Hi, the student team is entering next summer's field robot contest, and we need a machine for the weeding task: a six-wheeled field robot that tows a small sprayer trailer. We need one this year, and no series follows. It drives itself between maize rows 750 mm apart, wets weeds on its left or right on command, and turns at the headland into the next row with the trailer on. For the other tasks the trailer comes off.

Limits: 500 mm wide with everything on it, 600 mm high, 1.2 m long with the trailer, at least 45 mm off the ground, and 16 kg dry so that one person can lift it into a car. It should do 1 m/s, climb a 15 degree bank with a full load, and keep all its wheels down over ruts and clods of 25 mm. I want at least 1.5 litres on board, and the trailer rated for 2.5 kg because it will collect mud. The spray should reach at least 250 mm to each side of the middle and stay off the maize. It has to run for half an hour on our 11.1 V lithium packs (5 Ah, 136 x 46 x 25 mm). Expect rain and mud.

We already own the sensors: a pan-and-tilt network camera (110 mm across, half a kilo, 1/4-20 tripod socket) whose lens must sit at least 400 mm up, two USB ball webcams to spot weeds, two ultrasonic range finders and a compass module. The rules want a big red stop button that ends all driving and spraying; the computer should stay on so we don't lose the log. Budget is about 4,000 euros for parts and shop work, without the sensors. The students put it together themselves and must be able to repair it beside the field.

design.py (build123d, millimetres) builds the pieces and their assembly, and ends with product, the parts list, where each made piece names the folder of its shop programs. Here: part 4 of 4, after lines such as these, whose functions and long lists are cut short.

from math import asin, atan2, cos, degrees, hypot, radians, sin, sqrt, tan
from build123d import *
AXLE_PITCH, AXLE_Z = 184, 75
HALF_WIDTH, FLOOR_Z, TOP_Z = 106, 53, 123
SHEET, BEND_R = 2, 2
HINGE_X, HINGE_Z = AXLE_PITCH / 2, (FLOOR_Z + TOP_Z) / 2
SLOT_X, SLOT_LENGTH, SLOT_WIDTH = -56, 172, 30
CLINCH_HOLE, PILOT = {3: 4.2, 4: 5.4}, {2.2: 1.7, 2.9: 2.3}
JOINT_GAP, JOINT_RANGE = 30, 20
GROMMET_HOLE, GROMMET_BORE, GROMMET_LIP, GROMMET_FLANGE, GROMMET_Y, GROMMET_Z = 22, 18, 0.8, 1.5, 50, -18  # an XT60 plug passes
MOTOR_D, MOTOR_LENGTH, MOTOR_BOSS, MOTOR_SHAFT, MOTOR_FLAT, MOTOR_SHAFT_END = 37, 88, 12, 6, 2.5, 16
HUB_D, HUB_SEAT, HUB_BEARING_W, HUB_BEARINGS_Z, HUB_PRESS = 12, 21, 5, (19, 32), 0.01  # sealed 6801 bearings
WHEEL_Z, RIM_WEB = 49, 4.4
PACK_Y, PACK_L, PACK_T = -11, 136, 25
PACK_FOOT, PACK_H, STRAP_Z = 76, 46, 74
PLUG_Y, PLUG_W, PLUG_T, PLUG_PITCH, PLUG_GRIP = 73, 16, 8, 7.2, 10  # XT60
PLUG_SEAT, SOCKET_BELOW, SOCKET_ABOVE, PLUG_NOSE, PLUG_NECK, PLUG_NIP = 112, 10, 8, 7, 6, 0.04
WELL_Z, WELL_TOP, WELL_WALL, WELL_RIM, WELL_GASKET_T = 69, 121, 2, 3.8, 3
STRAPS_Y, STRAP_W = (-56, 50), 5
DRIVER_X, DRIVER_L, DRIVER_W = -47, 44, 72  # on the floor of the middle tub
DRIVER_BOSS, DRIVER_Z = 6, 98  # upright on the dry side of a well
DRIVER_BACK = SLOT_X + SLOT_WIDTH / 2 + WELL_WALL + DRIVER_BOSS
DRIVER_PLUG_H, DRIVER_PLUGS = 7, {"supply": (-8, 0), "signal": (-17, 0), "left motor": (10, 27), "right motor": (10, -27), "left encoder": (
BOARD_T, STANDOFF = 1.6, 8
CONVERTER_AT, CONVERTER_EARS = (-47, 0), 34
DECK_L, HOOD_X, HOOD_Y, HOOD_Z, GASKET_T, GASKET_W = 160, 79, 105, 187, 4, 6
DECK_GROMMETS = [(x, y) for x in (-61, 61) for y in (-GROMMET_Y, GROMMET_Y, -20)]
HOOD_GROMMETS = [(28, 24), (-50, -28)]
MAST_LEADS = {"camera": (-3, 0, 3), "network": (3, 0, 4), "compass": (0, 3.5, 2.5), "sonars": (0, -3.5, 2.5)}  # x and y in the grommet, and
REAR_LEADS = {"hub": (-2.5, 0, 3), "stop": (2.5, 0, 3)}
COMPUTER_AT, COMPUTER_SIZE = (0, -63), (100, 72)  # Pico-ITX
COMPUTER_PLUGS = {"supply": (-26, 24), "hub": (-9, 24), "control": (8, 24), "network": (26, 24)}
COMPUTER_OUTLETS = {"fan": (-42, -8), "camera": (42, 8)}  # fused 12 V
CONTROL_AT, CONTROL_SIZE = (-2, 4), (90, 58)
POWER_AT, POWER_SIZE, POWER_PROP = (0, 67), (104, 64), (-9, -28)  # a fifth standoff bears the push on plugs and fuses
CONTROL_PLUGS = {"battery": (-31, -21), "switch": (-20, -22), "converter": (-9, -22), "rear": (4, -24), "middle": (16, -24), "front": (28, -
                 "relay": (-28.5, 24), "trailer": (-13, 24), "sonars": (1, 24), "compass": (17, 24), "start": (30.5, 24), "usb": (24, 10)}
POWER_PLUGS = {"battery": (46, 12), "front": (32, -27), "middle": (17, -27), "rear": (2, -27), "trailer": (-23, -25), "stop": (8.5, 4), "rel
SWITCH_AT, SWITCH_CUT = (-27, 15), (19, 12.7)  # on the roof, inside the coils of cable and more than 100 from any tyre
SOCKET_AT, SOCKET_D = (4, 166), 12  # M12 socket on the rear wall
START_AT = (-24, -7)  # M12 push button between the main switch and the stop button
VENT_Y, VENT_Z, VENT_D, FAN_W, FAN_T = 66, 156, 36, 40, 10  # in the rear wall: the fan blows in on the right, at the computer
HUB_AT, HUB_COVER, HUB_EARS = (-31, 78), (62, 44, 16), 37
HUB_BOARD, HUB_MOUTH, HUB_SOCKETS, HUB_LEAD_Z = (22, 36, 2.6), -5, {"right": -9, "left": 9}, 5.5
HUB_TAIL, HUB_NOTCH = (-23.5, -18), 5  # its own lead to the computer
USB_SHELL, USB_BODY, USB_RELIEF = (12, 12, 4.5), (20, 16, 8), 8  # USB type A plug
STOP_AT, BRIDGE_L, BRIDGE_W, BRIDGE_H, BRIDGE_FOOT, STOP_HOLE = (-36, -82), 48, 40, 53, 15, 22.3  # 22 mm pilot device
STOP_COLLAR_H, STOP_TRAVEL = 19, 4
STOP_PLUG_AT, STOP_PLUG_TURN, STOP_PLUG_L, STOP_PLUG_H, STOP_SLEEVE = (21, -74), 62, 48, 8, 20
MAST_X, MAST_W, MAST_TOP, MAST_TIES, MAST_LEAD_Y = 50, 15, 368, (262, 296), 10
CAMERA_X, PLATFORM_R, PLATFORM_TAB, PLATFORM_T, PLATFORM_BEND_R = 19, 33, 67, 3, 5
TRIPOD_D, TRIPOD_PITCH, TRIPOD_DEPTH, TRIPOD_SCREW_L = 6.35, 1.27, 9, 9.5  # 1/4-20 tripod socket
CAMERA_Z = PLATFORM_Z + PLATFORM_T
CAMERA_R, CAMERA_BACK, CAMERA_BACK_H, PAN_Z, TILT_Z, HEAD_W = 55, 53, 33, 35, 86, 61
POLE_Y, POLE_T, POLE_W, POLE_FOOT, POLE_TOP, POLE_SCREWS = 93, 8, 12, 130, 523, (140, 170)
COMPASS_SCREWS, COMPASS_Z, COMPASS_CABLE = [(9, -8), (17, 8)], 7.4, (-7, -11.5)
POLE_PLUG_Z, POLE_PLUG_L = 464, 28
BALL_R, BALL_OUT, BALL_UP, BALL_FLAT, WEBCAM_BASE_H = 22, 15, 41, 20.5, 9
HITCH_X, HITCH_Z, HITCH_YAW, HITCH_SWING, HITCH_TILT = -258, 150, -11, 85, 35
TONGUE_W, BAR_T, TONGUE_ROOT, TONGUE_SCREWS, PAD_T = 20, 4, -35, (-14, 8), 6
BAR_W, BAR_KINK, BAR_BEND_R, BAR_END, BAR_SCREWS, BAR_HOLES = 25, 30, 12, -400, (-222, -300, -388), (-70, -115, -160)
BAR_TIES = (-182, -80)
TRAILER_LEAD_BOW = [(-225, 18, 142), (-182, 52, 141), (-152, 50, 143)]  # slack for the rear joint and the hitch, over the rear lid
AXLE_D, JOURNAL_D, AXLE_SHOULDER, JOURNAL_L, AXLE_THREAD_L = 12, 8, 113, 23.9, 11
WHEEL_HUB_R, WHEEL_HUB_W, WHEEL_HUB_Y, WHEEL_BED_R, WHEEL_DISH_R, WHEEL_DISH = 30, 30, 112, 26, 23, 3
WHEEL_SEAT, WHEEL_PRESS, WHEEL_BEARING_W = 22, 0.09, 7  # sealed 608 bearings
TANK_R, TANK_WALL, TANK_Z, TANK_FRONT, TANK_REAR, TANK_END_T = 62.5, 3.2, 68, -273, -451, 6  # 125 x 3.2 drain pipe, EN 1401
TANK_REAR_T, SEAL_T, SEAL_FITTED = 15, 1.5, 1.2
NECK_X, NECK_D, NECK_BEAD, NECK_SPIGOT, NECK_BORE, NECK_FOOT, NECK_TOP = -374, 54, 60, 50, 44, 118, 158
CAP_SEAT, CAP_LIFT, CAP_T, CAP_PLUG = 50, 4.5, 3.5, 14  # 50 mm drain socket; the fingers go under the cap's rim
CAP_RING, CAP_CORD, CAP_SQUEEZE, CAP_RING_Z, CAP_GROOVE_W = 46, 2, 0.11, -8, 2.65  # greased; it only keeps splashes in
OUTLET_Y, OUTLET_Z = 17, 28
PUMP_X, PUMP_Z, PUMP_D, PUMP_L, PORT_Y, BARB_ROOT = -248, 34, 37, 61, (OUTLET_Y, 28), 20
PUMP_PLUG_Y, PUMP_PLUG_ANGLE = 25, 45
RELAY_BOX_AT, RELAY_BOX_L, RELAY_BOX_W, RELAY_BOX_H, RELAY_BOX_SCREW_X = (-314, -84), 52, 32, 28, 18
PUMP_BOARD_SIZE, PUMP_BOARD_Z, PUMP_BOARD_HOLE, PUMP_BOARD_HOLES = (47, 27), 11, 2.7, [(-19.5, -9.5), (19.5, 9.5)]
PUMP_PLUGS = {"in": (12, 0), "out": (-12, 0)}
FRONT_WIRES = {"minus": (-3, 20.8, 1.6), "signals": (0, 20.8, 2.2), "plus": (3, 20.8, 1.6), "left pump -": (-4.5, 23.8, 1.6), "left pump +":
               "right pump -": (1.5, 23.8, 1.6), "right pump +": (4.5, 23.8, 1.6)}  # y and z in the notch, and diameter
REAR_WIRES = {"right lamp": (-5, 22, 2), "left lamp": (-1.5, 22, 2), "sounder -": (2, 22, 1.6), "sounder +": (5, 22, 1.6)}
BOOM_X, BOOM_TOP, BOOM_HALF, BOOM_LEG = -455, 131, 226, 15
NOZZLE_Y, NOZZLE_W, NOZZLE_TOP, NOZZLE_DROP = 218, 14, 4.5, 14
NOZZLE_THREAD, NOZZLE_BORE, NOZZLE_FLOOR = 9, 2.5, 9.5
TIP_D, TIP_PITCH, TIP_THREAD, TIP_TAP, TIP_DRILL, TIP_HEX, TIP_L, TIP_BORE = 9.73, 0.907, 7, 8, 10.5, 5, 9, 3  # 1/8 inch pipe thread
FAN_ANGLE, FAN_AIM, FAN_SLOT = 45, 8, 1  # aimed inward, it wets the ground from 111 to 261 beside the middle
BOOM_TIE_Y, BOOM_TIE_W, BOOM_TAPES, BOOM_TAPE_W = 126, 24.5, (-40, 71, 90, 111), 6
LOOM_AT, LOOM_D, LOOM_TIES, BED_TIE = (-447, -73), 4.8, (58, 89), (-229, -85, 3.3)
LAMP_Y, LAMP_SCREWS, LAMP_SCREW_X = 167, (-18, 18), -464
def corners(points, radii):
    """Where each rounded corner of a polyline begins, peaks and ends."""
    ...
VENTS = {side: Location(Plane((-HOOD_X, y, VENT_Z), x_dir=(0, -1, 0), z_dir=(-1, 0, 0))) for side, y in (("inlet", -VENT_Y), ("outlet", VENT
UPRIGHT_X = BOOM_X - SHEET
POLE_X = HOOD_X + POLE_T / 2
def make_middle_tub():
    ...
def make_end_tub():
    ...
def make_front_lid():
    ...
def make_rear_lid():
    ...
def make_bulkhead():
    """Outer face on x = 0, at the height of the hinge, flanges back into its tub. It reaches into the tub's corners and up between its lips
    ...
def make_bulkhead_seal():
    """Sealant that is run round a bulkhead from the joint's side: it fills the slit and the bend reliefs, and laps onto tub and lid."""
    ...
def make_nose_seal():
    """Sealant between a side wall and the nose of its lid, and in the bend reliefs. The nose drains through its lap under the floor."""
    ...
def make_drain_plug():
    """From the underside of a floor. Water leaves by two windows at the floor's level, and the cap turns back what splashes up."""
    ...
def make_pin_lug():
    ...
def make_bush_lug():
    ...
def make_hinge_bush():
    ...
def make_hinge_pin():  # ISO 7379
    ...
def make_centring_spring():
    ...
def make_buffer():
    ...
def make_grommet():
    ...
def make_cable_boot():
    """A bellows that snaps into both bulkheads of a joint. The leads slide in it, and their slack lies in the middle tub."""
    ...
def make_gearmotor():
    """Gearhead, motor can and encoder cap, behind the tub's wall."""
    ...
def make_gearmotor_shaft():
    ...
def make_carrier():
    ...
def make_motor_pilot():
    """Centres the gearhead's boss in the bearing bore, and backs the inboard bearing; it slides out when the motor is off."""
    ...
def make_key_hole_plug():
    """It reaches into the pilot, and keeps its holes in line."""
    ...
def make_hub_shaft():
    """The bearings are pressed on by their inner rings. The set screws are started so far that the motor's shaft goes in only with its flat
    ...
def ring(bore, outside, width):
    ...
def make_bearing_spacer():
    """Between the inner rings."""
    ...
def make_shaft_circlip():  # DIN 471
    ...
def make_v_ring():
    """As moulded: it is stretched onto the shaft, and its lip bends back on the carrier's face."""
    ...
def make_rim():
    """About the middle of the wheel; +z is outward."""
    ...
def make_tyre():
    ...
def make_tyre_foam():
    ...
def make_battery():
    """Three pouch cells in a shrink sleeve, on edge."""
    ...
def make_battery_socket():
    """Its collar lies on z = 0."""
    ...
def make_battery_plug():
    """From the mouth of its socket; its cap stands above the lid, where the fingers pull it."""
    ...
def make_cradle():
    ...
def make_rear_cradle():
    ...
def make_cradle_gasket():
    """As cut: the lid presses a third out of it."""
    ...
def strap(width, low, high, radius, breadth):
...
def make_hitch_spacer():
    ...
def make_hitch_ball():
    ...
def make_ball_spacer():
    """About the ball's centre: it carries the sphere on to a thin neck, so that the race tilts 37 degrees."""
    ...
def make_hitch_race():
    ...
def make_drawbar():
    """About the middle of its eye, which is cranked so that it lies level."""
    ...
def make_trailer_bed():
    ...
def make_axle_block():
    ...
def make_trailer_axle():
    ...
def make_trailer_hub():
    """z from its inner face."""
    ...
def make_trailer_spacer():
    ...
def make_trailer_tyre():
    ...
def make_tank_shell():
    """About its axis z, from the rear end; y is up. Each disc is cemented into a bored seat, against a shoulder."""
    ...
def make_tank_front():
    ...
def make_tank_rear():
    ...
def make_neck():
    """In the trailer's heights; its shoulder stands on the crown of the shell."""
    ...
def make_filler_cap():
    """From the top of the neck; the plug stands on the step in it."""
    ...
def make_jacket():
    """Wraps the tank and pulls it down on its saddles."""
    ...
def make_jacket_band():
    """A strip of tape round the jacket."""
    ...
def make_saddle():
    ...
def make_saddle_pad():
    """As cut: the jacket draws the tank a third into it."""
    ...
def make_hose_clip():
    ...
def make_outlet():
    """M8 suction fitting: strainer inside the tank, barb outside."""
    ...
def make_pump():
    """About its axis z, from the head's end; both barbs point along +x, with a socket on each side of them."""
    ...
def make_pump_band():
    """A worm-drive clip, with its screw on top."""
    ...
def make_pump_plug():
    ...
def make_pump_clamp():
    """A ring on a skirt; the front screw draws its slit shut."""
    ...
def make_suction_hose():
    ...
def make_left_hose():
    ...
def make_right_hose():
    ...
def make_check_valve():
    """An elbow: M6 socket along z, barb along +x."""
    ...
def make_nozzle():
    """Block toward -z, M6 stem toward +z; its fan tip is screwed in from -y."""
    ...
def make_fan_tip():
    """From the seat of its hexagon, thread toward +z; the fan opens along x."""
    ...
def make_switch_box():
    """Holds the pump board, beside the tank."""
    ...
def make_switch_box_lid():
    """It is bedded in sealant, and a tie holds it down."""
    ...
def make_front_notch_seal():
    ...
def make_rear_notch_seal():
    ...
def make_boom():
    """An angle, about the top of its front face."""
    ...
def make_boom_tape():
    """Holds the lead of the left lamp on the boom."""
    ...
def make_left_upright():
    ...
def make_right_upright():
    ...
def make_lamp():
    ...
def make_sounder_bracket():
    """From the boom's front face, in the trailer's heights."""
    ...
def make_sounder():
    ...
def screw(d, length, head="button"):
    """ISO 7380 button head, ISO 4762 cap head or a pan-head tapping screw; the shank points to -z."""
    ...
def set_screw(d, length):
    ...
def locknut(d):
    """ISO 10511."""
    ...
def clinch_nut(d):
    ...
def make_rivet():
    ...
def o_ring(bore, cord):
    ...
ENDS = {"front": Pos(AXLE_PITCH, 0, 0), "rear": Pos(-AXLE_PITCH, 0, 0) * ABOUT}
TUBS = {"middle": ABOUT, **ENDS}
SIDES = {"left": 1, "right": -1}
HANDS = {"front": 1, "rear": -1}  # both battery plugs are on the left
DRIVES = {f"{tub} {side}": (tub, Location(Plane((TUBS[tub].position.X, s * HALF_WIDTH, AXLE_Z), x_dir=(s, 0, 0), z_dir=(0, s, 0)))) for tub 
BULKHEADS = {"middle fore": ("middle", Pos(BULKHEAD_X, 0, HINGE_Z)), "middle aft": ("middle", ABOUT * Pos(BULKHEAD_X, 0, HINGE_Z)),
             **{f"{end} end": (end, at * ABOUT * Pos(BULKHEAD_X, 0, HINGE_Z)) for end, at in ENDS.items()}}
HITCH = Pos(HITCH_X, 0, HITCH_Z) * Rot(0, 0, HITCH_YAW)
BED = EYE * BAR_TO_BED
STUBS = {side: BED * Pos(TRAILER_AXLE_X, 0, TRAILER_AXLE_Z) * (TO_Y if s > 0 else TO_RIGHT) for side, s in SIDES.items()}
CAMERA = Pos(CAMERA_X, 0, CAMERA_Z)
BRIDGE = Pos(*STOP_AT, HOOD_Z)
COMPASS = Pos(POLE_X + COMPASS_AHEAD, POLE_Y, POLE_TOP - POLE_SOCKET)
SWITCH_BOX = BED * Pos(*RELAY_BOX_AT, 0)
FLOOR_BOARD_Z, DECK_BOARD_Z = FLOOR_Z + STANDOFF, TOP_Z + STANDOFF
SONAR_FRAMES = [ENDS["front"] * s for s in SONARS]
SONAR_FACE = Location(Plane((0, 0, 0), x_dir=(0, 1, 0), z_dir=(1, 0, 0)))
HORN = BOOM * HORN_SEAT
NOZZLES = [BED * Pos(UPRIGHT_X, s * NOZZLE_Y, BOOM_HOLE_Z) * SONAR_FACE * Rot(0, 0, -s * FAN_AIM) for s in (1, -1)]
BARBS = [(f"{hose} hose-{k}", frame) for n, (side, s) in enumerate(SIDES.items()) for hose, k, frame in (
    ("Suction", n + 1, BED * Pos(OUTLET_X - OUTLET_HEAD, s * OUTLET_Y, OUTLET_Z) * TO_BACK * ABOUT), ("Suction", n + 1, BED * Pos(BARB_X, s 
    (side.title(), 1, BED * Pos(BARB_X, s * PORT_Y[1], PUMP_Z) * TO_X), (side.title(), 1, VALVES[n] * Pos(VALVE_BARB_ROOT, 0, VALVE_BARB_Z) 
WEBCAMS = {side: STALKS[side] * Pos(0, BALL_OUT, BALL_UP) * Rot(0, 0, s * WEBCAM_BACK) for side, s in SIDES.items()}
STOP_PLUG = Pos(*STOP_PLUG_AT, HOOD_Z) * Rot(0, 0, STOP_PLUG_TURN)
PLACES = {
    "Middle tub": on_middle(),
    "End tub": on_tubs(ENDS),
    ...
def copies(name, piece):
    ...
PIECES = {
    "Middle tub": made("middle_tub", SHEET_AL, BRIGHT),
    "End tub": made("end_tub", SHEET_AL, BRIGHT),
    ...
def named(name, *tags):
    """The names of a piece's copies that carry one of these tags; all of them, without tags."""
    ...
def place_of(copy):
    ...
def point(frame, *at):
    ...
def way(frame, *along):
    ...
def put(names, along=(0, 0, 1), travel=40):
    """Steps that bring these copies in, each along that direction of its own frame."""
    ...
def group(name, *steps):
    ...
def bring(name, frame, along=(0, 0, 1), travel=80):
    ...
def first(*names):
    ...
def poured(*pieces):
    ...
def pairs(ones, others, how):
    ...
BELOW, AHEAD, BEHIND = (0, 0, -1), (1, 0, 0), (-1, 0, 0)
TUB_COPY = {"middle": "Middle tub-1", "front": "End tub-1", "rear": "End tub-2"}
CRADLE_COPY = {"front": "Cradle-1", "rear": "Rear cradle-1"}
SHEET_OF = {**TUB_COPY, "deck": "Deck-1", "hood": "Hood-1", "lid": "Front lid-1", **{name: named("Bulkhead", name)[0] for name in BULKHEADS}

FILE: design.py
JOINS = [
    *([copy, sheet, how] for name, how in (("Clinch nut M3", "press"), ("Clinch nut M4", "press"), ("Standoff", "press"), ("Grommet", "snap"), ("Buffer", "snap"),
                                          ("Cable boot", "snap"), ("Drain plug", "snap"), ("Bulkhead seal", "glue"), ("Nose seal", "glue"))
      for tag, sheet in SHEET_OF.items() for copy in named(name, tag)),
    *(join for ones, others, how in (
        ("Hinge bush", "Bush lug", "press"), ("Hub bearing inner ring", "Hub shaft", "press"),
        ("Shaft circlip", "Hub shaft", "snap"), ("V-ring", "Hub shaft", "press"), ("Tyre", "Rim", "glue"), ("Battery strap", "Battery", "tie"), ("Battery plug", "Battery socket", "press"),
        ("Main switch", "Hood", "snap"), ("Visor", "Camera base", "glue"), ("Compass case", "Pole", "glue"), ("Pole plug", "Pole", "glue"), ("Stop plug", "Hood", "glue"), ("Compass lid", "Compass case", "glue"), ("Hitch race", "Drawbar", "glue"),
        ("Trailer bearing outer ring", "Trailer hub", "press"), ("Trailer tyre", "Trailer hub", "press"), ("Tank front", "Tank shell", "glue"), ("Tank rear", "Tank shell", "glue"),
        ("Neck", "Tank shell", "glue"), ("Cap seal", "Filler cap", "press"), ("Pump clamp", "Pump", "clamp"), ("Pump", "Pump band", "clamp"),
        ("Webcam stalk", "Webcam foot", "press"), ("Webcam", "Webcam stalk", "press"), ("Pump plug", "Pump", "press"), ("Suction hose", "Pump", "press"), ("Suction hose", "Outlet", "press"), ("Switch box tie", "Switch box", "tie"), ("Switch box tie", "Switch box lid", "tie"),
        ("USB hub", "Hood", "glue"), ("Jacket band", "Jacket", "glue"), ("Key hole plug", "Carrier", "press"), ("Gasket", "Deck", "glue"), ("Corner seal", "Hood", "glue"), ("Mast lead seal", "Hood", "glue"), ("Rear lead seal", "Hood", "glue"),
        ("Saddle pad", "Saddle", "glue"), ("Mast tie", "Mast", "tie"), ("Boom tie", "Boom", "tie"), ("Drawbar tie", "Drawbar", "tie"), ("Boom tape", "Boom", "glue"),
        ("Webcam plug", "USB hub", "press"), ("Hub seal", "Hood", "glue"), ("Switch box lid", "Switch box", "glue"), ("Front notch seal", "Switch box", "glue"), ("Rear notch seal", "Switch box", "glue"))
      for join in pairs(named(ones), named(others), how)),
    *([f"{side} hose-1", f"{name}-{k}", "press"] for k, side in ((1, "Left"), (2, "Right")) for name in ("Pump", "Check valve")),
    *([copy, well, how] for name, how in (("Battery strap", "tie"), ("Battery socket", "glue"), ("Cradle gasket", "glue")) for end, well in CRADLE_COPY.items() for copy in named(name, end)),
    *([clip, hose, "clamp"] for clip, (hose, _) in zip(named("Hose clip"), BARBS)),
]


def drive_steps(name):
    """A hub shaft with its bearings, which slides into its carrier from the motor's side, and a wheel with its tyre."""
    rings = list(zip(named("Hub bearing outer ring", name), named("Hub bearing inner ring", name)))
    return [*group(f"{name} shaft", first(*named("Hub shaft", name)), put(rings[1], BELOW), put(named("Bearing spacer", name), BELOW), put(rings[0], BELOW), put(named("Shaft circlip", name), BELOW),
                   put(named("Hub set screw", name), travel=20)),
            *group(f"{name} hub", first(*named("Carrier", name)), bring(f"{name} shaft", DRIVES[name][1], BELOW), put(named("Motor pilot", name), BELOW), put(named("V-ring", name))),
            *group(f"{name} wheel", first(*named("Rim", name)), put(named("Tyre", name) + named("Tyre foam", name), BELOW, 95))]


def joint_steps(end):
    """A body joint is built on the bench. Its two hinges are pinned first; a vise then closes the bulkheads on the springs and boots,
    and the lug screws, tightened last from the open sides, take the lugs where the pins have put them."""
    near, far = "middle fore" if end == "front" else "middle aft", f"{end} end"
    frame = BULKHEADS[near][1]
    dressed = lambda name: [*first(*named("Bulkhead", name)), *put(named("Buffer", name))]
    return [*(step for name, other in ((near, far), (far, near)) for step in (
                *group(f"{other} lug", first(*named("Bush lug", other)), put(named("Hinge bush", other), BELOW)),
                *group(f"{name} hinge", first(*named("Pin lug", name)), bring(f"{other} lug", BULKHEADS[name][1], (0, -1, 0), 20), put(named("Hinge pin", name))))),
            *group(f"{far} bulkhead", dressed(far)),
            *group(f"{end} joint", dressed(near), bring(f"{near} hinge", frame, AHEAD), bring(f"{far} hinge", frame, AHEAD), put(named("Lug screw", near)),
                   put(named("Centring spring", near) + named("Cable boot", near)), bring(f"{far} bulkhead", frame, AHEAD), put(named("Lug screw", far)))]


def cradle_steps(end):
    return group(f"{end} cradle", first(CRADLE_COPY[end]), put(named("Battery socket", end)), put(named("Cradle gasket", end)), put(named("Motor driver", end)), put(named("Driver screw", end)))


def tub_steps(tub):
    steps = [*first(TUB_COPY[tub]), *put(named("Clinch nut M3", tub) + named("Clinch nut M4", tub), travel=12), *put(named("Standoff", tub) + named("Drain plug", tub), BELOW, 15)]
    for name, (body, frame) in DRIVES.items():
        if body == tub:
            inward = way(frame, 0, 0, -21)
            steps += [{"put": named("Gearmotor", name) + named("Gearmotor shaft", name), "path": [inward, [0, 0, 39], inward, [0, 0, 60]]},
                      *bring(f"{name} hub", frame), *put(named("Motor screw", name), travel=75), *put(named("Key hole plug", name), travel=10)]
    if tub in ENDS:
        return [*steps, *bring(f"{tub} cradle", ENDS[tub]), *put(named("Cradle screw", tub))]
    return [*steps, *put(named("Motor driver", tub) + named("Converter", tub), travel=80), *put(named("Board screw", tub), travel=80)]


def order():
    world = Location()
    return [
        *(step for name in DRIVES for step in drive_steps(name)),
        *(step for end in ENDS for step in joint_steps(end) + cradle_steps(end)),
        *(step for end in ENDS for step in group(f"{end} tub", tub_steps(end))),
        *(step for k in (1, 2) for step in group(f"sonar {k}", first(*named("Sonar bracket", k)), put(named("Sonar", k)), put(named("Short screw", k)))),
        *group("front lid", first("Front lid-1"), put(named("Clinch nut M3", "lid"), travel=12), put(named("Blanking screw")), bring("sonar 1", world), bring("sonar 2", world),
               put(named("Screw M3", "front"), travel=60), put(named("Locknut M3", "front"), travel=15)),
        *group("rear lid", first("Rear lid-1"), *(put([f"Webcam foot-{k}", f"Webcam stalk-{k}", f"Webcam-{k}"]) for k in (1, 2)), put(named("Short screw", "rear"), travel=15),
               put(named("Tongue pad")), put(named("Tongue")), put(named("Tongue screw")), put(named("Locknut M5", "rear"), travel=15)),
        *group("deck", first("Deck-1"), put(named("Standoff", "deck"), BELOW), put(named("Grommet", "deck")), put(["Computer-1", "Control board-1", "Power board-1"]), put(named("Board screw", "deck"))),
        *group("stop", first("Stop bridge-1"), put(["Stop button-1", "Stop mushroom-1"]), put(["Stop contact-1"], BELOW)),
        *group("camera", first("Camera base-1", "Camera yoke-1", "Camera head-1"), put(["Platform-1"], BELOW), put(named("Camera screw")), put(["Aerial-1"], BELOW), put(["Visor-1"], BEHIND)),
        *group("pole", first("Compass case-1"), put(["Compass-1"]), put(named("Small screw", "middle")), put(["Compass lid-1"]), put(["Pole-1"], BELOW), put(["Pole plug-1"])),
        *group("hood", first("Hood-1"), put(named("Clinch nut M3", "hood"), travel=12), put(named("Grommet", "hood")), put(["Main switch-1"]), put(["Trailer socket-1", "Start button-1"]), put(named("Socket nut"), travel=20),
               bring("stop", world), put(["USB hub-1", "Stop plug-1"]), put(named("Screw M3", "hood")), put(named("Locknut M3", "hood"), travel=70),
               put(named("Cowl")), put(["Fan-1"], BELOW), put(named("Fan screw") + named("Cowl screw")), put(named("Locknut M3", *VENTS), travel=15),
               put(["Mast-1"]), put(["Mast stay-1"], BELOW, 80), put(["Mast bolt-1"]),
               put(["Mast foot-1"], AHEAD), put(named("Screw M4", "hood"), travel=60), put(named("Locknut M4", "hood"), travel=70), bring("camera", world), put(named("Mast screw")),
               bring("pole", world, AHEAD), put(named("Pole washer")), put(named("Pole screw")),
               [{"put": named("Mast tie"), "in_place": "tied"}], poured("Corner seal", "Mast lead seal", "Rear lead seal")),
        *group("drawbar", first("Drawbar-1"), put(["Hitch race-1", "Hitch ball-1"]), put(named("Ball spacer"))),
        *group("tank", first("Tank shell-1"), put(["Tank front-1", "Tank rear-1"], BELOW), put(["Neck-1"]), put(named("Outlet seal")), put(named("Outlet"))),
        *group("cap", first("Filler cap-1"), put(["Cap seal-1"], BELOW)),
        *group("sounder", first("Sounder bracket-1"), put(["Sounder-1"]), put(named("Short screw", "sounder"), travel=12)),
        *group("boom", first("Boom-1"), put(named("Lamp")), put(named("Short screw", "lamp")), put(named("Nozzle"), BELOW), put(named("Fan tip"), BELOW), put(named("Nozzle seal")), put(named("Check valve")),
               put(["Left upright-1", "Right upright-1"], BEHIND),
               bring("sounder", BED, AHEAD), put(named("Screw M3", "boom")), put(named("Locknut M3", "boom"))),
        *group("pumps", first("Pump band-1"), put(["Pump-1"]), put(["Pump-2"]), put(["Pump clamp-1"], (0, 1, 0)), put(["Pump clamp-2"], (0, -1, 0)), put(named("Pump plug"))),
        *group("switch box", first("Switch box-1"), put(["Pump board-1"]), put(named("Small screw", "trailer")), poured("Front notch seal", "Rear notch seal"), put(["Switch box lid-1"]),
               [{"put": ["Switch box tie-1"], "in_place": "tied"}]),
        *(step for side in SIDES for rings in [list(zip(named("Trailer bearing outer ring", side), named("Trailer bearing inner ring", side)))]
          for step in group(f"{side} trailer wheel", first(*named("Trailer hub", side)), put(rings[0], BELOW), put(named("Trailer spacer", side)), put(rings[1]), put(named("Trailer tyre", side), BELOW))),
        *group("trailer", first("Trailer bed-1"), bring("drawbar", BED, BELOW), put(named("Drawbar screw")), put(named("Locknut M5", "trailer")), put(named("Axle block"), AHEAD), put(named("Block screw")),
               put(["Trailer axle-1"], travel=260), put(named("Axle set screw")), put(named("Saddle")), put(named("Bed screw", "saddle"), travel=15), put(named("Saddle pad")),
               bring("tank", BED), put(["Jacket-1"], travel=165),
               put(named("Screw M4", "jacket")), put(named("Locknut M4", "jacket")), bring("cap", BED), bring("boom", BED, BEHIND), put(named("Screw M4", "boom")), put(named("Locknut M4", "boom")),
               put(["Prop spacer-1"], (0, 1, 0), 70), put(["Prop spacer-2"], (0, -1, 0), 70), put(named("Prop screw")),
               bring("pumps", BED, AHEAD), put(named("Clamp screw")), bring("switch box", BED), put(named("Bed screw", "box")),
               [{"put": [*named("Suction hose"), "Left hose-1", "Right hose-1"], "in_place": "threaded"}, {"put": named("Hose clip") + named("Boom tie") + named("Drawbar tie") + named("Loom tie"), "in_place": "tied"},
                {"put": ["Jacket band-1", *named("Boom tape")], "in_place": "wound"}],
               *(bring(f"{side} trailer wheel", frame) for side, frame in STUBS.items()), put(named("Wheel washer", *SIDES)), put(named("Wheel nut", *SIDES))),
        *tub_steps("middle"),
        *(step for end, frame in ENDS.items() for step in bring(f"{end} joint", frame, AHEAD)),
        *put(named("Rivet", "middle fore", "middle aft")),
        *(step for end, frame in ENDS.items() for step in bring(f"{end} tub", frame, AHEAD) + put(named("Rivet", f"{end} end"))),
        *(step for end, frame in ENDS.items() for step in bring(f"{end} lid", frame, AHEAD, 140)),
        *put(named("Lid screw")),
        *bring("deck", world), *put(named("Post")), *poured("Bulkhead seal", "Nose seal"), *put(["Gasket-1"], travel=70), *bring("hood", world), *put(named("Hood screw")),
        *put(named("Webcam plug"), AHEAD, 15), *put(["Hub cover-1"]), *put(named("Cover screw")), *poured("Hub seal"),
        *(step for name, (_, frame) in DRIVES.items() for step in bring(f"{name} wheel", frame)),
        *put(named("Wheel washer", *DRIVES)), *put(named("Wheel nut", *DRIVES)),
        *put(["Hitch spacer-1"]), *bring("trailer", world), *put(["Hitch pin-1"]), *put(["Hitch nut-1"], travel=20),
        *put(named("Battery"), travel=55), {"put": named("Battery strap"), "in_place": "tied"}, *put(named("Battery plug"), travel=20),
    ]


# ---------------------------------------------------------------- cables
# Each pack plugs into a socket in its well. The plug stands above the lid and cuts the pack off without a tool; with its two straps opened, the pack lifts out by its loop to be charged.
# What is live ends in a female plug: the packs' leads go onto male inlets (XT60 for the drives, XT30 for the logic), and the drivers' outlets are female, so no pack fits an outlet.
# Drive rail, 11.1 V from the front pack, 15 A rated: two 4 mm2 wires, then a 30 A fuse, a 35 A isolating relay and a 30 A changeover relay in series on the power board.
#   From the relays, a 15 A fuse, an XT30 and 2 x 1.5 mm2 to each of the three motor drivers; from each driver a lead to each of its two motors and their encoders.
#   A driver limits each motor to 7.5 A (3 N m); the controller ramps the torque, and holds motors and sprayer to 30 A together. The drivers brake by shorting the motors.
#   Both coils and the pre-charge run through a 0.5 A resettable fuse and the stop button, and each coil through its own switch on the control board: the button and the main switch
#   open both contacts, and either contact cuts motors and pumps. A five-core lead carries the two switches, and lets the controller read the stop loop and the rail.
#   The dropped changeover relay puts 0.47 ohm across the rail, which the motors feed through the diodes of their drivers: that brakes them, though the robot may creep on a bank.
#   The start button arms the robot if the loop is closed and the rail dead. The changeover relay closes first, and the rail's 2 mF charge through 3.3 ohm (3.8 A at most);
#   the isolating relay follows 0.2 s later, once less than 1 V is left across it (20 A at most). A rail that is live too early, or charges at once, shows a stuck contact,
#   and one that stays low a short: the controller then refuses to arm. A second press starts a run, after 3 s and a warning from the sounder.
#   When the loop opens or the drivers fall silent, the controller stops drivers and pumps and drops both relays, until it is armed again.
# Sprayer rail, 11.1 V behind the relays, 3 A fuse: through the trailer socket and two yellow 0.5 mm2 wires, beside a three-core signal lead, to the pump board,
#   whose three switches feed the left pump and lamp (1.1 A), the right pump and lamp (1.1 A) and the sounder (0.2 A). The wires drop from the box before they rise, and drip there.
# Logic rail, 11.1 V from the rear pack, 2.6 A: 7.5 A fuse on the control board, main switch, then the 12 V 4 A converter and the computer,
#   whose two outlets feed the pan-and-tilt camera (0.75 A) and the fan (0.1 A). The fan's 4 m3/h keep the hood within 15 K of the air outside.
# 5 V, 1 A from the control board's regulator: controller, start button, sonars and compass (I2C). A serial lead goes to each driver.
# USB, 5 V from the computer: controller, hub and the two webcams. The camera has a network cable.
# Every lead to the hood unplugs above the deck; it is 250 longer than drawn and folded, so that the hood can be stood beside the robot

def lead(d, finish, *runs):
    """A cable along polylines, each on a body and in a frame; its corners are rounded to 3.1 diameters."""
    stops = [(body, Vector(point(frame, *p))) for body, frame, points in runs for p in points]
    points = [p for _, p in stops]
    ways = [[round(v, 5) for v in (b - a).normalized()] for a, b in zip(points, points[1:])]
    through = [[stops[0][0], list(points[0]), ways[0]]]
    for k, (start, _, end) in enumerate(corners(points, [3.1 * d] * (len(points) - 2)), 1):
        for at, along in ((start, ways[k - 1]), (end, ways[k])):
            if (at - Vector(through[-1][1])).length > 0.2:
                through.append([stops[k][0], [round(v, 3) for v in at], along])
    if (points[-1] - Vector(through[-1][1])).length > 0.2:
        through.append([stops[-1][0], list(points[-1]), ways[-1]])
    return {"d": d, "finish": finish, "through": through}


def coil(centre, radius, start, turns, z0, z1, growth=-0.3):
    """Spare cable laid in loops."""
    count = round(abs(turns) * 10)
    angles = [radians(start + 360 * turns * k / count) for k in range(count + 1)]
    return [(centre[0] + (radius + growth * k) * cos(a), centre[1] + (radius + growth * k) * sin(a), z0 + (z1 - z0) * k / count) for k, a in enumerate(angles)]


def middle(*points):
    return "middle", Location(), points


def bed(*points):
    return "trailer", BED, points


def on_bar(tie):
    return [(tie + x, 0, 1.3 - SHEET) for x in (-9, 9)]


def down_to(plug, z, dy=0):
    return [(plug[0], plug[1] + dy, z), (plug[0], plug[1] + dy, plug[2])]


def up_from(plug, z):
    return down_to(plug, z)[::-1]


def from_box(plug, wire, finish, *runs):
    """A wire from a plug on the pump board, through the seal in the front or rear end of its box, and on."""
    end, (y, z, d) = (1, FRONT_WIRES[wire]) if wire in FRONT_WIRES else (-1, REAR_WIRES[wire])
    x = PUMP_PLUGS[plug][0]
    return lead(d, finish, ("trailer", SWITCH_BOX, [(x, y, PUMP_BOARD_Z + BOARD_T), (x, y, z), (end * (RELAY_BOX_L / 2 + 8), y, z)]), *runs)


def cables():
    red, black, grey, white, yellow = "#b3202a rubber", "black rubber", "#a9adb6 rubber", "#e6e6ea rubber", "#e3d79a rubber"
    world, board_z, plug_z = Location(), DECK_BOARD_Z + BOARD_T, FLOOR_BOARD_Z + DRIVER_PLUG_H
    cross_z, rise_x, face_x = WELL_Z - 3.5, DECK_GROMMETS[3][0] - 4, DRIVER_BACK + DRIVER_PLUG_H
    control, power, computer = ({name: (x + at[0], y + at[1], board_z + up) for name, (x, y) in plugs.items()}
                                for plugs, at, up in ((CONTROL_PLUGS, CONTROL_AT, 0), (POWER_PLUGS, POWER_AT, 0), (COMPUTER_PLUGS | COMPUTER_OUTLETS, COMPUTER_AT, 10)))
    driver = {name: (DRIVER_X + x, y) for name, (x, y) in DRIVER_PLUGS.items()}
    gland = {name: (x + at[0], y + at[1]) for at, leads in zip(HOOD_GROMMETS, (MAST_LEADS, REAR_LEADS)) for name, (x, y, _) in leads.items()}
    tails = {"computer": HUB_TAIL, **{side: (HUB_MOUTH + USB_BODY[0] + USB_RELIEF, y) for side, y in HUB_SOCKETS.items()}}
    hub = {name: (x + HUB_AT[0], y + HUB_AT[1], HOOD_Z + HUB_LEAD_Z) for name, (x, y) in tails.items()}
    bow = lambda s, y, z: [(s * 36, y, cross_z), (s * rise_x, y, 106), (s * rise_x, y, z)]  # 15 of slack for the body joint
    out = []
    for side, s in SIDES.items():
        for what, d, finish, r, y in (("motor", 3, red, MOTOR_D / 2 - 1, 30), ("encoder", 2.5, grey, MOTOR_D / 2 - 2, 21)):
            (x, plug_y), up = driver[f"{side} {what}"], DRIVER_Z + DRIVER_PLUGS[f"{side} {what}"][0]
            out.append(lead(d, finish, ("middle", TUBS["middle"], [(-r * cos(radians(20)), s * y, AXLE_Z + r * sin(radians(20))), (x, plug_y, AXLE_Z + 13), (x, plug_y, plug_z)])))
            out += [lead(d, finish, (end, frame, [(face_x, plug_y, up), (-3, s * y, up), (-3, s * y, AXLE_Z + sqrt(r ** 2 - 9))])) for end, frame in ENDS.items()]
    for end, s in HANDS.items():
        frame, inlet = ENDS[end], power["battery"] if end == "front" else control["battery"]
        for k, finish in ((1, red), (-1, black)):
            x, y, cap_z = SLOT_X + k * PLUG_PITCH / 2, GROMMET_Y - 2.3 * k, PLUG_SEAT + SOCKET_ABOVE + PLUG_NECK + PLUG_GRIP / 2
            out.append(lead(4, white, (end, frame, [(x, s * 32, PACK_FOOT + PACK_H), (x, s * 42, cap_z + 5), (x, s * (PLUG_Y - PLUG_T / 2 - 3), cap_z)])))
            out.append(lead(4, finish, (end, frame, [(x, s * PLUG_Y, PLUG_SEAT - SOCKET_BELOW), (x, s * PLUG_Y, cross_z), (k - 67, s * y, cross_z)]),
                            middle(*bow(s, y, 175 - 2 * s * k), *down_to(inlet, 175 - 2 * s * k, -2.3 * k))))
        for what, d, finish, x, low, y, z, board in (("supply", 5, red, -10, 58.5, -GROMMET_Y - 2.2, 166, power), ("signal", 3, grey, -16.5, 61, 3.5 - GROMMET_Y, 154, control)):
            up, past = DRIVER_Z + DRIVER_PLUGS[what][0], [(40, -8, z) if end == "front" else (-4, -26, z)] * (what == "supply")
            out.append(lead(d, finish, (end, frame, [(face_x, 0, up), (x, 0, up), (x, 0, low), (-43, s * y, low), (-66, s * y, cross_z)]), middle(*bow(s, y, z), *past, *down_to(board[end], z))))
    for what, d, finish, dx, dy, z, past, board in (("supply", 5, red, -2, 3, 158, [(30, -12, 158)], power), ("signal", 3, grey, 3, -4, 148, [(30, -28, 148)], control)):
        (x, y), (hole_x, hole_y) = driver[what], DECK_GROMMETS[5]
        out.append(lead(d, finish, middle((-x, -y, plug_z), (-x, -y, plug_z + 8), (hole_x + dx, hole_y + dy, 108), (hole_x + dx, hole_y + dy, z), *past, *down_to(board["middle"], z))))
    hole_x, hole_y = DECK_GROMMETS[2]
    converter = lambda x, y, dx, dy: [(x, y, FLOOR_Z + SHEET + 18), (x, y, 82), (hole_x + dx, hole_y + dy, 108)]
    usb, fan = (*control["usb"][:2], board_z + 6), (SHEET + FAN_T - HOOD_X, VENT_Z - FAN_W / 2 + 0.6)
    camera = lambda y, z: [(MAST_X + 19 - y, MAST_LEAD_Y, 232), (MAST_X + 19 - y, MAST_LEAD_Y, 358), (CAMERA_X - CAMERA_BACK - 15, y + 10, 358), (CAMERA_X - CAMERA_BACK - 15, y + 10, z), (CAMERA_X - CAMERA_BACK, y + 10, z)]
    socket = (-HOOD_X + 9, SOCKET_AT[0], SOCKET_AT[1])
    sonars = [s * SONAR_FACE for s in SONAR_FRAMES]
    lamp_z, pump_plug = BOOM_TOP + 1.4, (PUMP_X + (PUMP_D / 2 + 4) * cos(radians(PUMP_PLUG_ANGLE)), PUMP_Z + (PUMP_D / 2 + 4) * sin(radians(PUMP_PLUG_ANGLE)))
    webcam = lambda side: ("rear", WEBCAMS[side], [(0, -r * cos(radians(20)), -r * sin(radians(20))) for r in (BALL_R, BALL_R + 10)])
    pole_y = POLE_Y - POLE_W / 2 - 4.5
    loom = lambda dx, dy, dz: [(-410, dy - 68, 26 + dz), *((LOOM_AT[0] + k * dx, LOOM_AT[1] + k * dy, z) for k, z in ((1.3, 44 + dz), *((1, z) for z in LOOM_TIES), (1.3, 110)))]
    out += [
        lead(3.5, red, middle(*up_from(control["switch"], 155), (*SWITCH_AT, 155), (*SWITCH_AT, HOOD_Z - 11))),
        lead(2.5, grey, middle(*up_from(control["start"], 152), (*START_AT, 152), (*START_AT, HOOD_Z - 18))),
        lead(3.5, red, middle(*converter(-52, -8, 2, 3), (hole_x + 2, hole_y + 3, 159), (-33, -5, 159), *down_to(control["converter"], 159))),
        lead(3, black, middle(*converter(-58, -18, 0, -3), (hole_x, hole_y - 3, 159), *down_to(computer["supply"], 159))),
        *(lead(1.2, finish, middle(*((x, y + k, z) for x, y, z in [*up_from(computer["fan"], 156), (-56, -VENT_Y, 156), (-56, -VENT_Y, fan[1]), (fan[0], -VENT_Y, fan[1])])))
          for k, finish in ((0.7, red), (-0.7, black))),
        lead(3, grey, middle(*up_from(computer["camera"], 176), (*gland["camera"], 176), (*gland["camera"], 200), *camera(22, CAMERA_Z + 12))),
        lead(4, grey, middle(*up_from(computer["network"], 168), (*gland["network"], 168), (*gland["network"], 200), *camera(16, CAMERA_Z + 16))),
        lead(3, black, middle(*up_from(computer["control"], 172), (42, usb[1], 172), (66, usb[1], 172), (66, usb[1], usb[2]), usb)),  # its straight mini-B plug lies beside the stay
        lead(3, white, middle(*up_from(computer["hub"], 170), (*gland["hub"], 170), (*gland["hub"], 203), (hub["computer"][0], 25, 203), (hub["computer"][0], 42, hub["computer"][2]), hub["computer"])),
        lead(3.5, grey, middle(*up_from(control["relay"], 158), *down_to(power["relay"], 158))),
        lead(3, red, middle(*up_from(power["trailer"], socket[2]), (socket[0] + 14, socket[1] + 2, socket[2]), (socket[0], socket[1] + 2, socket[2]))),
        lead(2.5, grey, middle(*up_from(control["trailer"], socket[2]), (socket[0] + 14, socket[1] - 2, socket[2]), (socket[0], socket[1] - 2, socket[2]))),
        lead(3, grey, middle(*up_from(power["stop"], 174), (-4, -24, 174), (*gland["stop"], 174), (*gland["stop"], 201), (-10, -38, 194)),
             ("middle", STOP_PLUG, [(STOP_PLUG_L / 2 + 24, 0, STOP_PLUG_H / 2), (STOP_PLUG_L / 2, 0, STOP_PLUG_H / 2)])),
        lead(4, grey, ("middle", STOP_PLUG, [(-STOP_PLUG_L / 2 - STOP_SLEEVE - out, 0, STOP_PLUG_H / 2) for out in (0, 11)]),
             middle((-38, -120, 194), (-68, -108, 215), (-74, -78, 238), (-68, -46, 230), (STOP_AT[0], -44, 220), (STOP_AT[0], STOP_AT[1] + 14, 220))),
        lead(2.5, white, middle(*up_from(control["compass"], 150), (*gland["compass"], 166), (*gland["compass"], 200), (60, 66, 192), (POLE_X - 2, pole_y - 3, 200), (POLE_X - 3, pole_y - 4, 340),
                                (POLE_X, pole_y, 430), (POLE_X, pole_y, POLE_PLUG_Z - POLE_PLUG_L / 2))),
        lead(2, white, middle((POLE_X, pole_y, POLE_PLUG_Z + POLE_PLUG_L / 2), (POLE_X, pole_y, 490)),
             ("middle", COMPASS, [(*COMPASS_CABLE, -10), (*COMPASS_CABLE, 8.6), (5.5, COMPASS_CABLE[1] + 1, COMPASS_Z + 1.2)])),
        lead(2.5, white, middle(*up_from(control["sonars"], 165), (*gland["sonars"], 165), (*gland["sonars"], 204), (72, 36, 212), (104, 46, 204)),
             ("front", ENDS["front"], [(-48, 44, 150), (-34, 46, 130), (-8, 52, 134)]), ("front", sonars[1], [(-22, 22, 4.8), (-10, 22, 4.8)])),
        lead(2.5, white, ("front", sonars[1], [(-10, 14, 4.8), (-24, 14, 4.8)]), ("front", ENDS["front"], [(-22, 30, 128), (-18, -12, 128)]), ("front", sonars[0], [(26, 22, 4.8), (10, 22, 4.8)])),
        lead(3, white, webcam("right"), ("rear", world, [(-158, -54, 154), (-128, -48, 148)]),
             middle((-96, -44, 186), *coil((-44, 6), 47, 190, -3.3, 194, 208), (14, 46, 202), (14, *hub["right"][1:]), hub["right"])),
        lead(3, grey, webcam("left"), ("rear", world, [(-166, 20, 156), (-132, -26, 150)]),
             middle((-98, -30, 196), *coil((-36, 8), 56, 200, -1.7, 207, 214)[1:], *coil((-22, 0), 38, 240, -1.4, 210, 198), (22, 54, 196), (22, *hub["left"][1:]), hub["left"])),
        *(from_box("in", wire, yellow,
                   bed((-266, -87 + k, 4), *((BED_TIE[0] + x, BED_TIE[1] + 0.43 * k, BED_TIE[2] + up) for x in (-14, 9)),
                       *((x, y + k, z) for x, y, z in [(-203, -50, 4), (-201, -2, 3), *on_bar(BAR_TIES[0]), (-156, 24, 12), *coil((-118, 6), 11, 60, -2, 16, 5, 0.25), *on_bar(BAR_TIES[1]), (-40, 34, 16)])),
                   ("rear", world, [(x, y + k, z + k) for x, y, z in TRAILER_LEAD_BOW]), middle((k - HOOD_X - 38, SOCKET_AT[0] + k, SOCKET_AT[1]), (-HOOD_X - 24, SOCKET_AT[0] + k, SOCKET_AT[1])))
          for wire, k, up in (("minus", -2, -0.8), ("signals", 0, 1), ("plus", 2, -0.8))),
        *(from_box("out", f"right pump {pole}", finish, bed((-262, -80 + k, 9), (-246, -72 + k, 30), (-220 + k, -62 - k, 46), (-222 + k, -42, 54), (pump_plug[0] + k, -PUMP_PLUG_Y - 6.5, pump_plug[1] - k)))
          for pole, k, finish in (("+", 1.2, red), ("-", -1.2, black))),
        *(from_box("out", f"left pump {pole}", finish, bed((-260, -86 + k, 9), (-240, -80 + k, 26 + k), (-208 + k, -60, 40 + k), (-204 + k, 20, 44 + k), (-212 + k, 48, 52), (-226, 44, 54 - k),
                                                           (pump_plug[0] + k, PUMP_PLUG_Y + 6.5, pump_plug[1] - k)))
          for pole, k, finish in (("+", 1.2, red), ("-", -1.2, black))),
        from_box("out", "right lamp", black, bed(*loom(-1.1, -1.1, -2), (-450, -82, lamp_z + 5), (LAMP_SCREW_X, -104, lamp_z), (LAMP_SCREW_X, 28 - LAMP_Y, lamp_z))),
        from_box("out", "left lamp", black, bed(*loom(-1.1, 1.1, -2), (-450, -68, lamp_z + 5), (LAMP_SCREW_X, -48, lamp_z), (LAMP_SCREW_X, LAMP_Y - 28, lamp_z))),
        *(from_box("out", f"sounder {pole}", finish, bed(*loom(1.1, 0.9 * k, 1), (-446 + k, -36, 140)), ("trailer", HORN, [(30, -14, 6 + k), (28, 0, 12 + k), (16, 0, 12 + k)]))
          for pole, k, finish in (("+", 1, red), ("-", -1, black))),
    ]
    return out


if __name__ == "__main__":
    assembly = Compound(children=[
        *copies("Middle tub", make_middle_tub()),  # Middle tub
        *copies("End tub", make_end_tub()),  # End tub
        *copies("Front lid", make_front_lid()),  # Front lid
        *copies("Rear lid", make_rear_lid()),  # Rear lid
        *copies("Lid screw", screw(3, 6)),  # Lid screw
        *copies("Blanking screw", screw(3, 6)),  # Blanking screw
        *copies("Clinch nut M3", clinch_nut(3)),  # Clinch nut M3
        *copies("Clinch nut M4", clinch_nut(4)),  # Clinch nut M4
        *copies("Bulkhead", make_bulkhead()),  # Bulkhead
        *copies("Bulkhead seal", make_bulkhead_seal()),  # Bulkhead seal
        *copies("Nose seal", make_nose_seal()),  # Nose seal
        *copies("Drain plug", make_drain_plug()),  # Drain plug
        *copies("Rivet", make_rivet()),  # Rivet
        *copies("Pin lug", make_pin_lug()),  # Pin lug
        *copies("Bush lug", make_bush_lug()),  # Bush lug
        *copies("Hinge bush", make_hinge_bush()),  # Hinge bush
        *copies("Hinge pin", make_hinge_pin()),  # Hinge pin
        *copies("Lug screw", screw(4, 8)),  # Lug screw
        *copies("Buffer", make_buffer()),  # Buffer
        *copies("Centring spring", make_centring_spring()),  # Centring spring
        *copies("Cable boot", make_cable_boot()),  # Cable boot
        *copies("Grommet", make_grommet()),  # Grommet
        *copies("Gearmotor", make_gearmotor()),  # Gearmotor
        *copies("Gearmotor shaft", make_gearmotor_shaft()),  # Gearmotor shaft
        *copies("Motor screw", screw(3, 10, "cap")),  # Motor screw
        *copies("Carrier", make_carrier()),  # Carrier
        *copies("Hub bearing outer ring", ring(14.95, HUB_SEAT, HUB_BEARING_W)),  # Hub bearing outer ring
        *copies("Hub bearing inner ring", ring(HUB_D, 14.9, HUB_BEARING_W)),  # Hub bearing inner ring
        *copies("Bearing spacer", make_bearing_spacer()),  # Bearing spacer
        *copies("Motor pilot", make_motor_pilot()),  # Motor pilot
        *copies("Shaft circlip", make_shaft_circlip()),  # Shaft circlip
        *copies("Hub shaft", make_hub_shaft()),  # Hub shaft
        *copies("Hub set screw", set_screw(4, 4)),  # Hub set screw
        *copies("Key hole plug", make_key_hole_plug()),  # Key hole plug
        *copies("V-ring", make_v_ring()),  # V-ring
        *copies("Rim", make_rim()),  # Rim
        *copies("Tyre", make_tyre()),  # Tyre
        *copies("Tyre foam", make_tyre_foam()),  # Tyre foam
        *copies("Wheel washer", ring(6.4, 12, 1.6)),  # Wheel washer
        *copies("Wheel nut", locknut(6)),  # Wheel nut
        *copies("Battery", make_battery()),  # Battery
        *copies("Battery plug", make_battery_plug()),  # Battery plug
        *copies("Battery socket", make_battery_socket()),  # Battery socket
        *copies("Cradle", make_cradle()),  # Cradle
        *copies("Rear cradle", make_rear_cradle()),  # Rear cradle
        *copies("Cradle gasket", make_cradle_gasket()),  # Cradle gasket
        *copies("Battery strap", strap(PACK_T, STRAP_Z, PACK_FOOT + PACK_H, 3, STRAP_W)),  # Battery strap
        *copies("Cradle screw", screw(2.9, 9.5, "tapping")),  # Cradle screw
        *copies("Motor driver", make_motor_driver()),  # Motor driver
        *copies("Driver screw", screw(2.9, 6.5, "tapping")),  # Driver screw
        *copies("Standoff", ring(3, CLINCH_HOLE[3], STANDOFF)),  # Standoff
        *copies("Board screw", screw(3, 6)),  # Board screw
        *copies("Converter", eared_box(56, 44, 18, CONVERTER_EARS, 0, 2)),  # Converter
        *copies("Deck", make_deck()),  # Deck
        *copies("Computer", make_computer()),  # Computer
        *copies("Control board", make_control_board()),  # Control board
        *copies("Power board", make_power_board()),  # Power board
        *copies("Post", make_post()),  # Post
        *copies("Gasket", make_gasket()),  # Gasket
        *copies("Hood", make_hood()),  # Hood
        *copies("Hood screw", screw(4, 10)),  # Hood screw
        *copies("Corner seal", make_corner_seal()),  # Corner seal
        *copies("Mast lead seal", make_mast_lead_seal()),  # Mast lead seal
        *copies("Rear lead seal", make_rear_lead_seal()),  # Rear lead seal
        *copies("Main switch", make_main_switch()),  # Main switch
        *copies("Trailer socket", make_trailer_socket()),  # Trailer socket
        *copies("Start button", make_start_button()),  # Start button
        *copies("Socket nut", locknut(12)),  # Socket nut
        *copies("Cowl", make_cowl()),  # Cowl
        *copies("Fan", make_fan()),  # Fan
        *copies("Fan screw", screw(3, 30)),  # Fan screw
        *copies("Cowl screw", screw(3, 20)),  # Cowl screw

        *copies("USB hub", make_usb_hub()),  # USB hub
        *copies("Webcam plug", make_webcam_plug()),  # Webcam plug
        *copies("Hub cover", make_hub_cover()),  # Hub cover
        *copies("Cover screw", screw(3, 6)),  # Cover screw
        *copies("Hub seal", make_hub_seal()),  # Hub seal
        *copies("Stop bridge", make_stop_bridge()),  # Stop bridge
        *copies("Stop button", make_stop_collar()),  # Stop button
        *copies("Stop mushroom", make_stop_mushroom()),  # Stop mushroom
        *copies("Stop contact", make_stop_contact()),  # Stop contact
        *copies("Screw M3", screw(3, 10)),  # Screw M3
        *copies("Locknut M3", locknut(3)),  # Locknut M3
        *copies("Mast", make_mast()),  # Mast
        *copies("Mast foot", make_mast_foot()),  # Mast foot
        *copies("Mast stay", make_mast_stay()),  # Mast stay
        *copies("Mast bolt", screw(6, 12, "cap")),  # Mast bolt
        *copies("Mast tie", strap(MAST_W, -MAST_W / 2, MAST_LEAD_Y + 2.2, 2, STRAP_W)),  # Mast tie
        *copies("Mast screw", screw(4, 12, "cap")),  # Mast screw
        *copies("Screw M4", screw(4, 10)),  # Screw M4
        *copies("Locknut M4", locknut(4)),  # Locknut M4
        *copies("Platform", make_platform()),  # Platform
        *copies("Camera base", make_camera_base()),  # Camera base
        *copies("Camera yoke", make_camera_yoke()),  # Camera yoke
        *copies("Camera head", make_camera_head()),  # Camera head
        *copies("Camera screw", screw(TRIPOD_D, TRIPOD_SCREW_L)),  # Camera screw
        *copies("Aerial", make_aerial()),  # Aerial
        *copies("Visor", make_visor()),  # Visor
        *copies("Pole", make_pole()),  # Pole
        *copies("Pole washer", ring(3.2, 7, 0.5)),  # Pole washer
        *copies("Pole screw", screw(3, 12)),  # Pole screw
        *copies("Pole plug", inline_plug(POLE_PLUG_L, 10, 9)),  # Pole plug
        *copies("Stop plug", make_stop_plug()),  # Stop plug
        *copies("Compass case", make_compass_case()),  # Compass case
        *copies("Compass lid", make_compass_lid()),  # Compass lid
        *copies("Compass", make_compass()),  # Compass
        *copies("Small screw", screw(2.2, 6.5, "tapping")),  # Small screw
        *copies("Sonar bracket", make_sonar_bracket()),  # Sonar bracket
        *copies("Sonar", make_sonar()),  # Sonar
        *copies("Short screw", screw(3, 6)),  # Short screw
        *copies("Webcam foot", make_webcam_foot()),  # Webcam foot
        *copies("Webcam stalk", make_webcam_stalk()),  # Webcam stalk
        *copies("Webcam", make_webcam()),  # Webcam
        *copies("Tongue pad", make_tongue_pad()),  # Tongue pad
        *copies("Tongue", make_tongue()),  # Tongue
        *copies("Tongue screw", screw(5, 20)),  # Tongue screw
        *copies("Drawbar screw", screw(5, 14)),  # Drawbar screw
        *copies("Locknut M5", locknut(5)),  # Locknut M5
        *copies("Hitch spacer", make_hitch_spacer()),  # Hitch spacer
        *copies("Hitch ball", make_hitch_ball()),  # Hitch ball
        *copies("Ball spacer", make_ball_spacer()),  # Ball spacer
        *copies("Hitch race", make_hitch_race()),  # Hitch race
        *copies("Hitch pin", screw(6, 35, "cap")),  # Hitch pin
        *copies("Hitch nut", locknut(6)),  # Hitch nut
        *copies("Drawbar", make_drawbar()),  # Drawbar
        *copies("Drawbar tie", strap(BAR_W, -BAR_T, 2.6, 2, STRAP_W)),  # Drawbar tie
        *copies("Trailer bed", make_trailer_bed()),  # Trailer bed
        *copies("Axle block", make_axle_block()),  # Axle block
        *copies("Block screw", screw(4, 8)),  # Block screw
        *copies("Axle set screw", set_screw(4, 4)),  # Axle set screw
        *copies("Trailer axle", make_trailer_axle()),  # Trailer axle
        *copies("Trailer hub", make_trailer_hub()),  # Trailer hub
        *copies("Trailer tyre", make_trailer_tyre()),  # Trailer tyre
        *copies("Trailer bearing outer ring", ring(12.55, WHEEL_SEAT, WHEEL_BEARING_W)),  # Trailer bearing outer ring
        *copies("Trailer bearing inner ring", ring(JOURNAL_D, 12.5, WHEEL_BEARING_W)),  # Trailer bearing inner ring
        *copies("Trailer spacer", make_trailer_spacer()),  # Trailer spacer
        *copies("Saddle", make_saddle()),  # Saddle
        *copies("Saddle pad", make_saddle_pad()),  # Saddle pad
        *copies("Bed screw", screw(2.9, 9.5, "tapping")),  # Bed screw
        *copies("Tank shell", make_tank_shell()),  # Tank shell
        *copies("Tank front", make_tank_front()),  # Tank front
        *copies("Tank rear", make_tank_rear()),  # Tank rear
        *copies("Outlet seal", ring(8, 12, SEAL_T)),  # Outlet seal
        *copies("Outlet", make_outlet()),  # Outlet
        *copies("Jacket", make_jacket()),  # Jacket
        *copies("Jacket band", make_jacket_band()),  # Jacket band
        *copies("Neck", make_neck()),  # Neck
        *copies("Filler cap", make_filler_cap()),  # Filler cap
        *copies("Cap seal", o_ring(CAP_RING, CAP_CORD)),  # Cap seal
        *copies("Pump", make_pump()),  # Pump
        *copies("Pump plug", make_pump_plug()),  # Pump plug
        *copies("Pump clamp", make_pump_clamp()),  # Pump clamp
        *copies("Clamp screw", screw(2.9, 16, "tapping")),  # Clamp screw
        *copies("Pump band", make_pump_band()),  # Pump band
        *copies("Suction hose", make_suction_hose()),  # Suction hose
        *copies("Left hose", make_left_hose()),  # Left hose
        *copies("Right hose", make_right_hose()),  # Right hose
        *copies("Hose clip", make_hose_clip()),  # Hose clip
        *copies("Switch box", make_switch_box()),  # Switch box
        *copies("Switch box lid", make_switch_box_lid()),  # Switch box lid
        *copies("Switch box tie", strap(RELAY_BOX_W, 1.2, RELAY_BOX_H, 0.5, STRAP_W)),  # Switch box tie
        *copies("Front notch seal", make_front_notch_seal()),  # Front notch seal
        *copies("Rear notch seal", make_rear_notch_seal()),  # Rear notch seal
        *copies("Pump board", make_pump_board()),  # Pump board
        *copies("Boom", make_boom()),  # Boom
        *copies("Left upright", make_left_upright()),  # Left upright
        *copies("Right upright", make_right_upright()),  # Right upright
        *copies("Prop spacer", ring(3.2, 8, TANK_REAR - UPRIGHT_X)),  # Prop spacer
        *copies("Prop screw", screw(2.9, 16, "tapping")),  # Prop screw
        *copies("Fan tip", make_fan_tip()),  # Fan tip
        *copies("Nozzle", make_nozzle()),  # Nozzle
        *copies("Nozzle seal", ring(NOZZLE_BORE, 5, SEAL_T)),  # Nozzle seal
        *copies("Check valve", make_check_valve()),  # Check valve
        *copies("Boom tie", strap(BOOM_TIE_W, -BOOM_LEG, 2.6, 1, STRAP_W)),  # Boom tie
        *copies("Boom tape", make_boom_tape()),  # Boom tape
        *copies("Loom tie", make_loom_tie()),  # Loom tie
        *copies("Lamp", make_lamp()),  # Lamp
        *copies("Sounder bracket", make_sounder_bracket()),  # Sounder bracket
        *copies("Sounder", make_sounder()),  # Sounder
    ])

    bodies = {"middle": []}
    for piece, places in PLACES.items():
        for number, (body, _, _) in enumerate(places, 1):
            bodies.setdefault(body, []).append(f"{piece}-{number}")
    middle_springs, boots = ([(copy, "front" if place_of(copy).position.X > 0 else "rear") for copy in named(name)] for name in ("Centring spring", "Cable boot"))
    product = {
        "name": "Six-wheeled field robot with sprayer trailer",
        "yearly": 1,  # a student team's contest robot
        "pieces": PIECES,
        "bodies": bodies,
        # Screws without a locknut that go into metal are set with medium thread locker, which is no join here
        # "glue" is also the adhesive tape of gaskets, pads, band, visor, hub and loose plugs, the sealant of the seals, and the peelable silicone under the lids of compass and switch box
        # "press" is also a plug in its socket, a hose on its barb and a clinched nut
        "joins": JOINS,
        "joints": [
            *({"name": f"{end} joint", "type": "hinge", "on": "middle", "moves": end, "at": point(frame, -HINGE_X, 0, HINGE_Z), "axis": way(frame, 0, -1, 0), "range": [-JOINT_RANGE, JOINT_RANGE],
               "holds_by": "load", "lifted": True}
              for end, frame in ENDS.items()),
            *({"name": name, "type": "hinge", "on": tub, "moves": f"{name} wheel", "at": point(frame, 0, 0, WHEEL_Z), "axis": [0, 1, 0]} for name, (tub, frame) in DRIVES.items()),
            # The turn has no stop and no sensor. A U-turn into the next 750 mm row takes 81 degrees, and at 91 the bar meets a tyre: with the trailer on, the robot neither reverses nor turns on the spot.
            {"name": "hitch", "type": "ball", "on": "rear", "moves": "trailer", "at": point(HITCH, 0, 0, 0), "axis": [0, 0, 1], "lifted": True,
             "range": {"tilt": [-HITCH_TILT, HITCH_TILT], "lean": [-HITCH_TILT, HITCH_TILT], "turn": [-HITCH_SWING - HITCH_YAW, HITCH_SWING - HITCH_YAW]}},
            *({"name": f"{side} trailer", "type": "hinge", "on": "trailer", "moves": f"{side} trailer wheel", "at": point(frame, 0, 0, WHEEL_HUB_Y + WHEEL_HUB_W / 2), "axis": way(BED, 0, 1, 0)}
              for side, frame in STUBS.items()),
            {"name": "pan", "type": "hinge", "on": "middle", "moves": "camera yoke", "at": point(CAMERA, 0, 0, PAN_Z), "axis": [0, 0, 1], "range": [-150, 150]},
            {"name": "tilt", "type": "hinge", "on": "camera yoke", "moves": "camera head", "at": point(CAMERA, 0, 0, TILT_Z), "axis": [0, -1, 0], "range": [-30, 90]},
            {"name": "stop", "type": "slide", "on": "middle", "moves": "stop mushroom", "at": point(BRIDGE, 0, 0, BRIDGE_H), "axis": [0, 0, -1], "range": [0, STOP_TRAVEL],
             "holds_by": ["Stop button-1", "Stop mushroom-1"]},
            {"name": "cap", "type": "slide", "on": "trailer", "moves": "filler cap", "at": point(BED, NECK_X, 0, NECK_TOP), "axis": way(BED, 0, 0, 1), "range": [0, CAP_PLUG + 6],
             "comes_out": True, "holds_by": ["Cap seal-1", "Neck-1"]},
        ],
        "drives": [
            *({"joint": name, "by": named("Gearmotor", name) + named("Gearmotor shaft", name), "rated": 1, "peak": 3, "speed": 1080} for name in DRIVES),  # at 12 V, on a charged pack; 1000 at 11.1 V
            {"joint": "pan", "by": ["Camera base-1", "Camera yoke-1"], "rated": 0.1, "peak": 0.15, "speed": 90},
            {"joint": "tilt", "by": ["Camera yoke-1", "Camera head-1"], "rated": 0.07, "peak": 0.1, "speed": 70},
        ],
        "springs": [{"copy": copy, "from": ["middle", point(place_of(copy), 0, 0, 0)], "to": [end, point(place_of(copy), 0, 0, JOINT_GAP)]} for copy, end in middle_springs],
        "slings": [[copy, "middle", end] for copy, end in boots],  # each boot is fast in both bulkheads, and folds between them
        "rolls": {"along": [1, 0, 0], "wheels": [*([name, *named("Tyre", name)] for name in DRIVES), *([f"{side} trailer", *named("Trailer tyre", side)] for side in SIDES)]},
        "tools": [{"on": "Tank shell-1", "at": point(BED, (TANK_FRONT + TANK_REAR) / 2, 0, TANK_Z), "payload_kg": 2.5}],  # a full tank is 1.7 kg; the rest is for mud
        "carries": [{"on": ["Tank shell-1"], "newtons": 25}],
        "cables": cables(),
        "order": order(),  # the leads are laid as their tubs and covers close, before ties and sealant
        "stops": [{"joint": "stop", "at": STOP_TRAVEL, "between": ["Stop mushroom-1", "Stop button-1"]}],
        "show": [
            {"move": {"roll": 300, "hitch.turn": -HITCH_YAW, "pan": 60, "tilt": -25}, "seconds": 1.6},
            {"move": {"roll": 450, "front joint": 14, "pan": 0}, "seconds": 0.8, "steady": True},
            {"move": {"roll": 650, "front joint": 0, "rear joint": 6, "hitch.tilt": -8, "pan": -60}, "seconds": 1, "steady": True},
            {"move": {"roll": 800, "rear joint": 0, "hitch.tilt": 0}, "seconds": 0.8, "steady": True},
            {"light": True, "seconds": 0.8},
            {"move": {"roll": 1000, "hitch.turn": 0, "pan": 0, "tilt": 0}, "seconds": 1.2},
        ],
        "spec": {
            "grams": 14500,
            "volts": 11.1, "run_hours": 0.5, "mates": [["Camera base-1", "1/4-20"]],
            # 0.7 L/min on each side; the pump lifts it to 1 bar and its bypass holds it to 1.5, while the vented tank has none
            "flows": [{"of": "water", "bar": 1.5, "in": point(BED, TANK_REAR + 50, s * OUTLET_Y, OUTLET_Z), "out": point(frame, 0, 3 - NOZZLE_DROP - TIP_L, -NOZZLE_W / 2), "bore": FAN_SLOT} for s, frame in zip((1, -1), NOZZLES)],
        },
    }
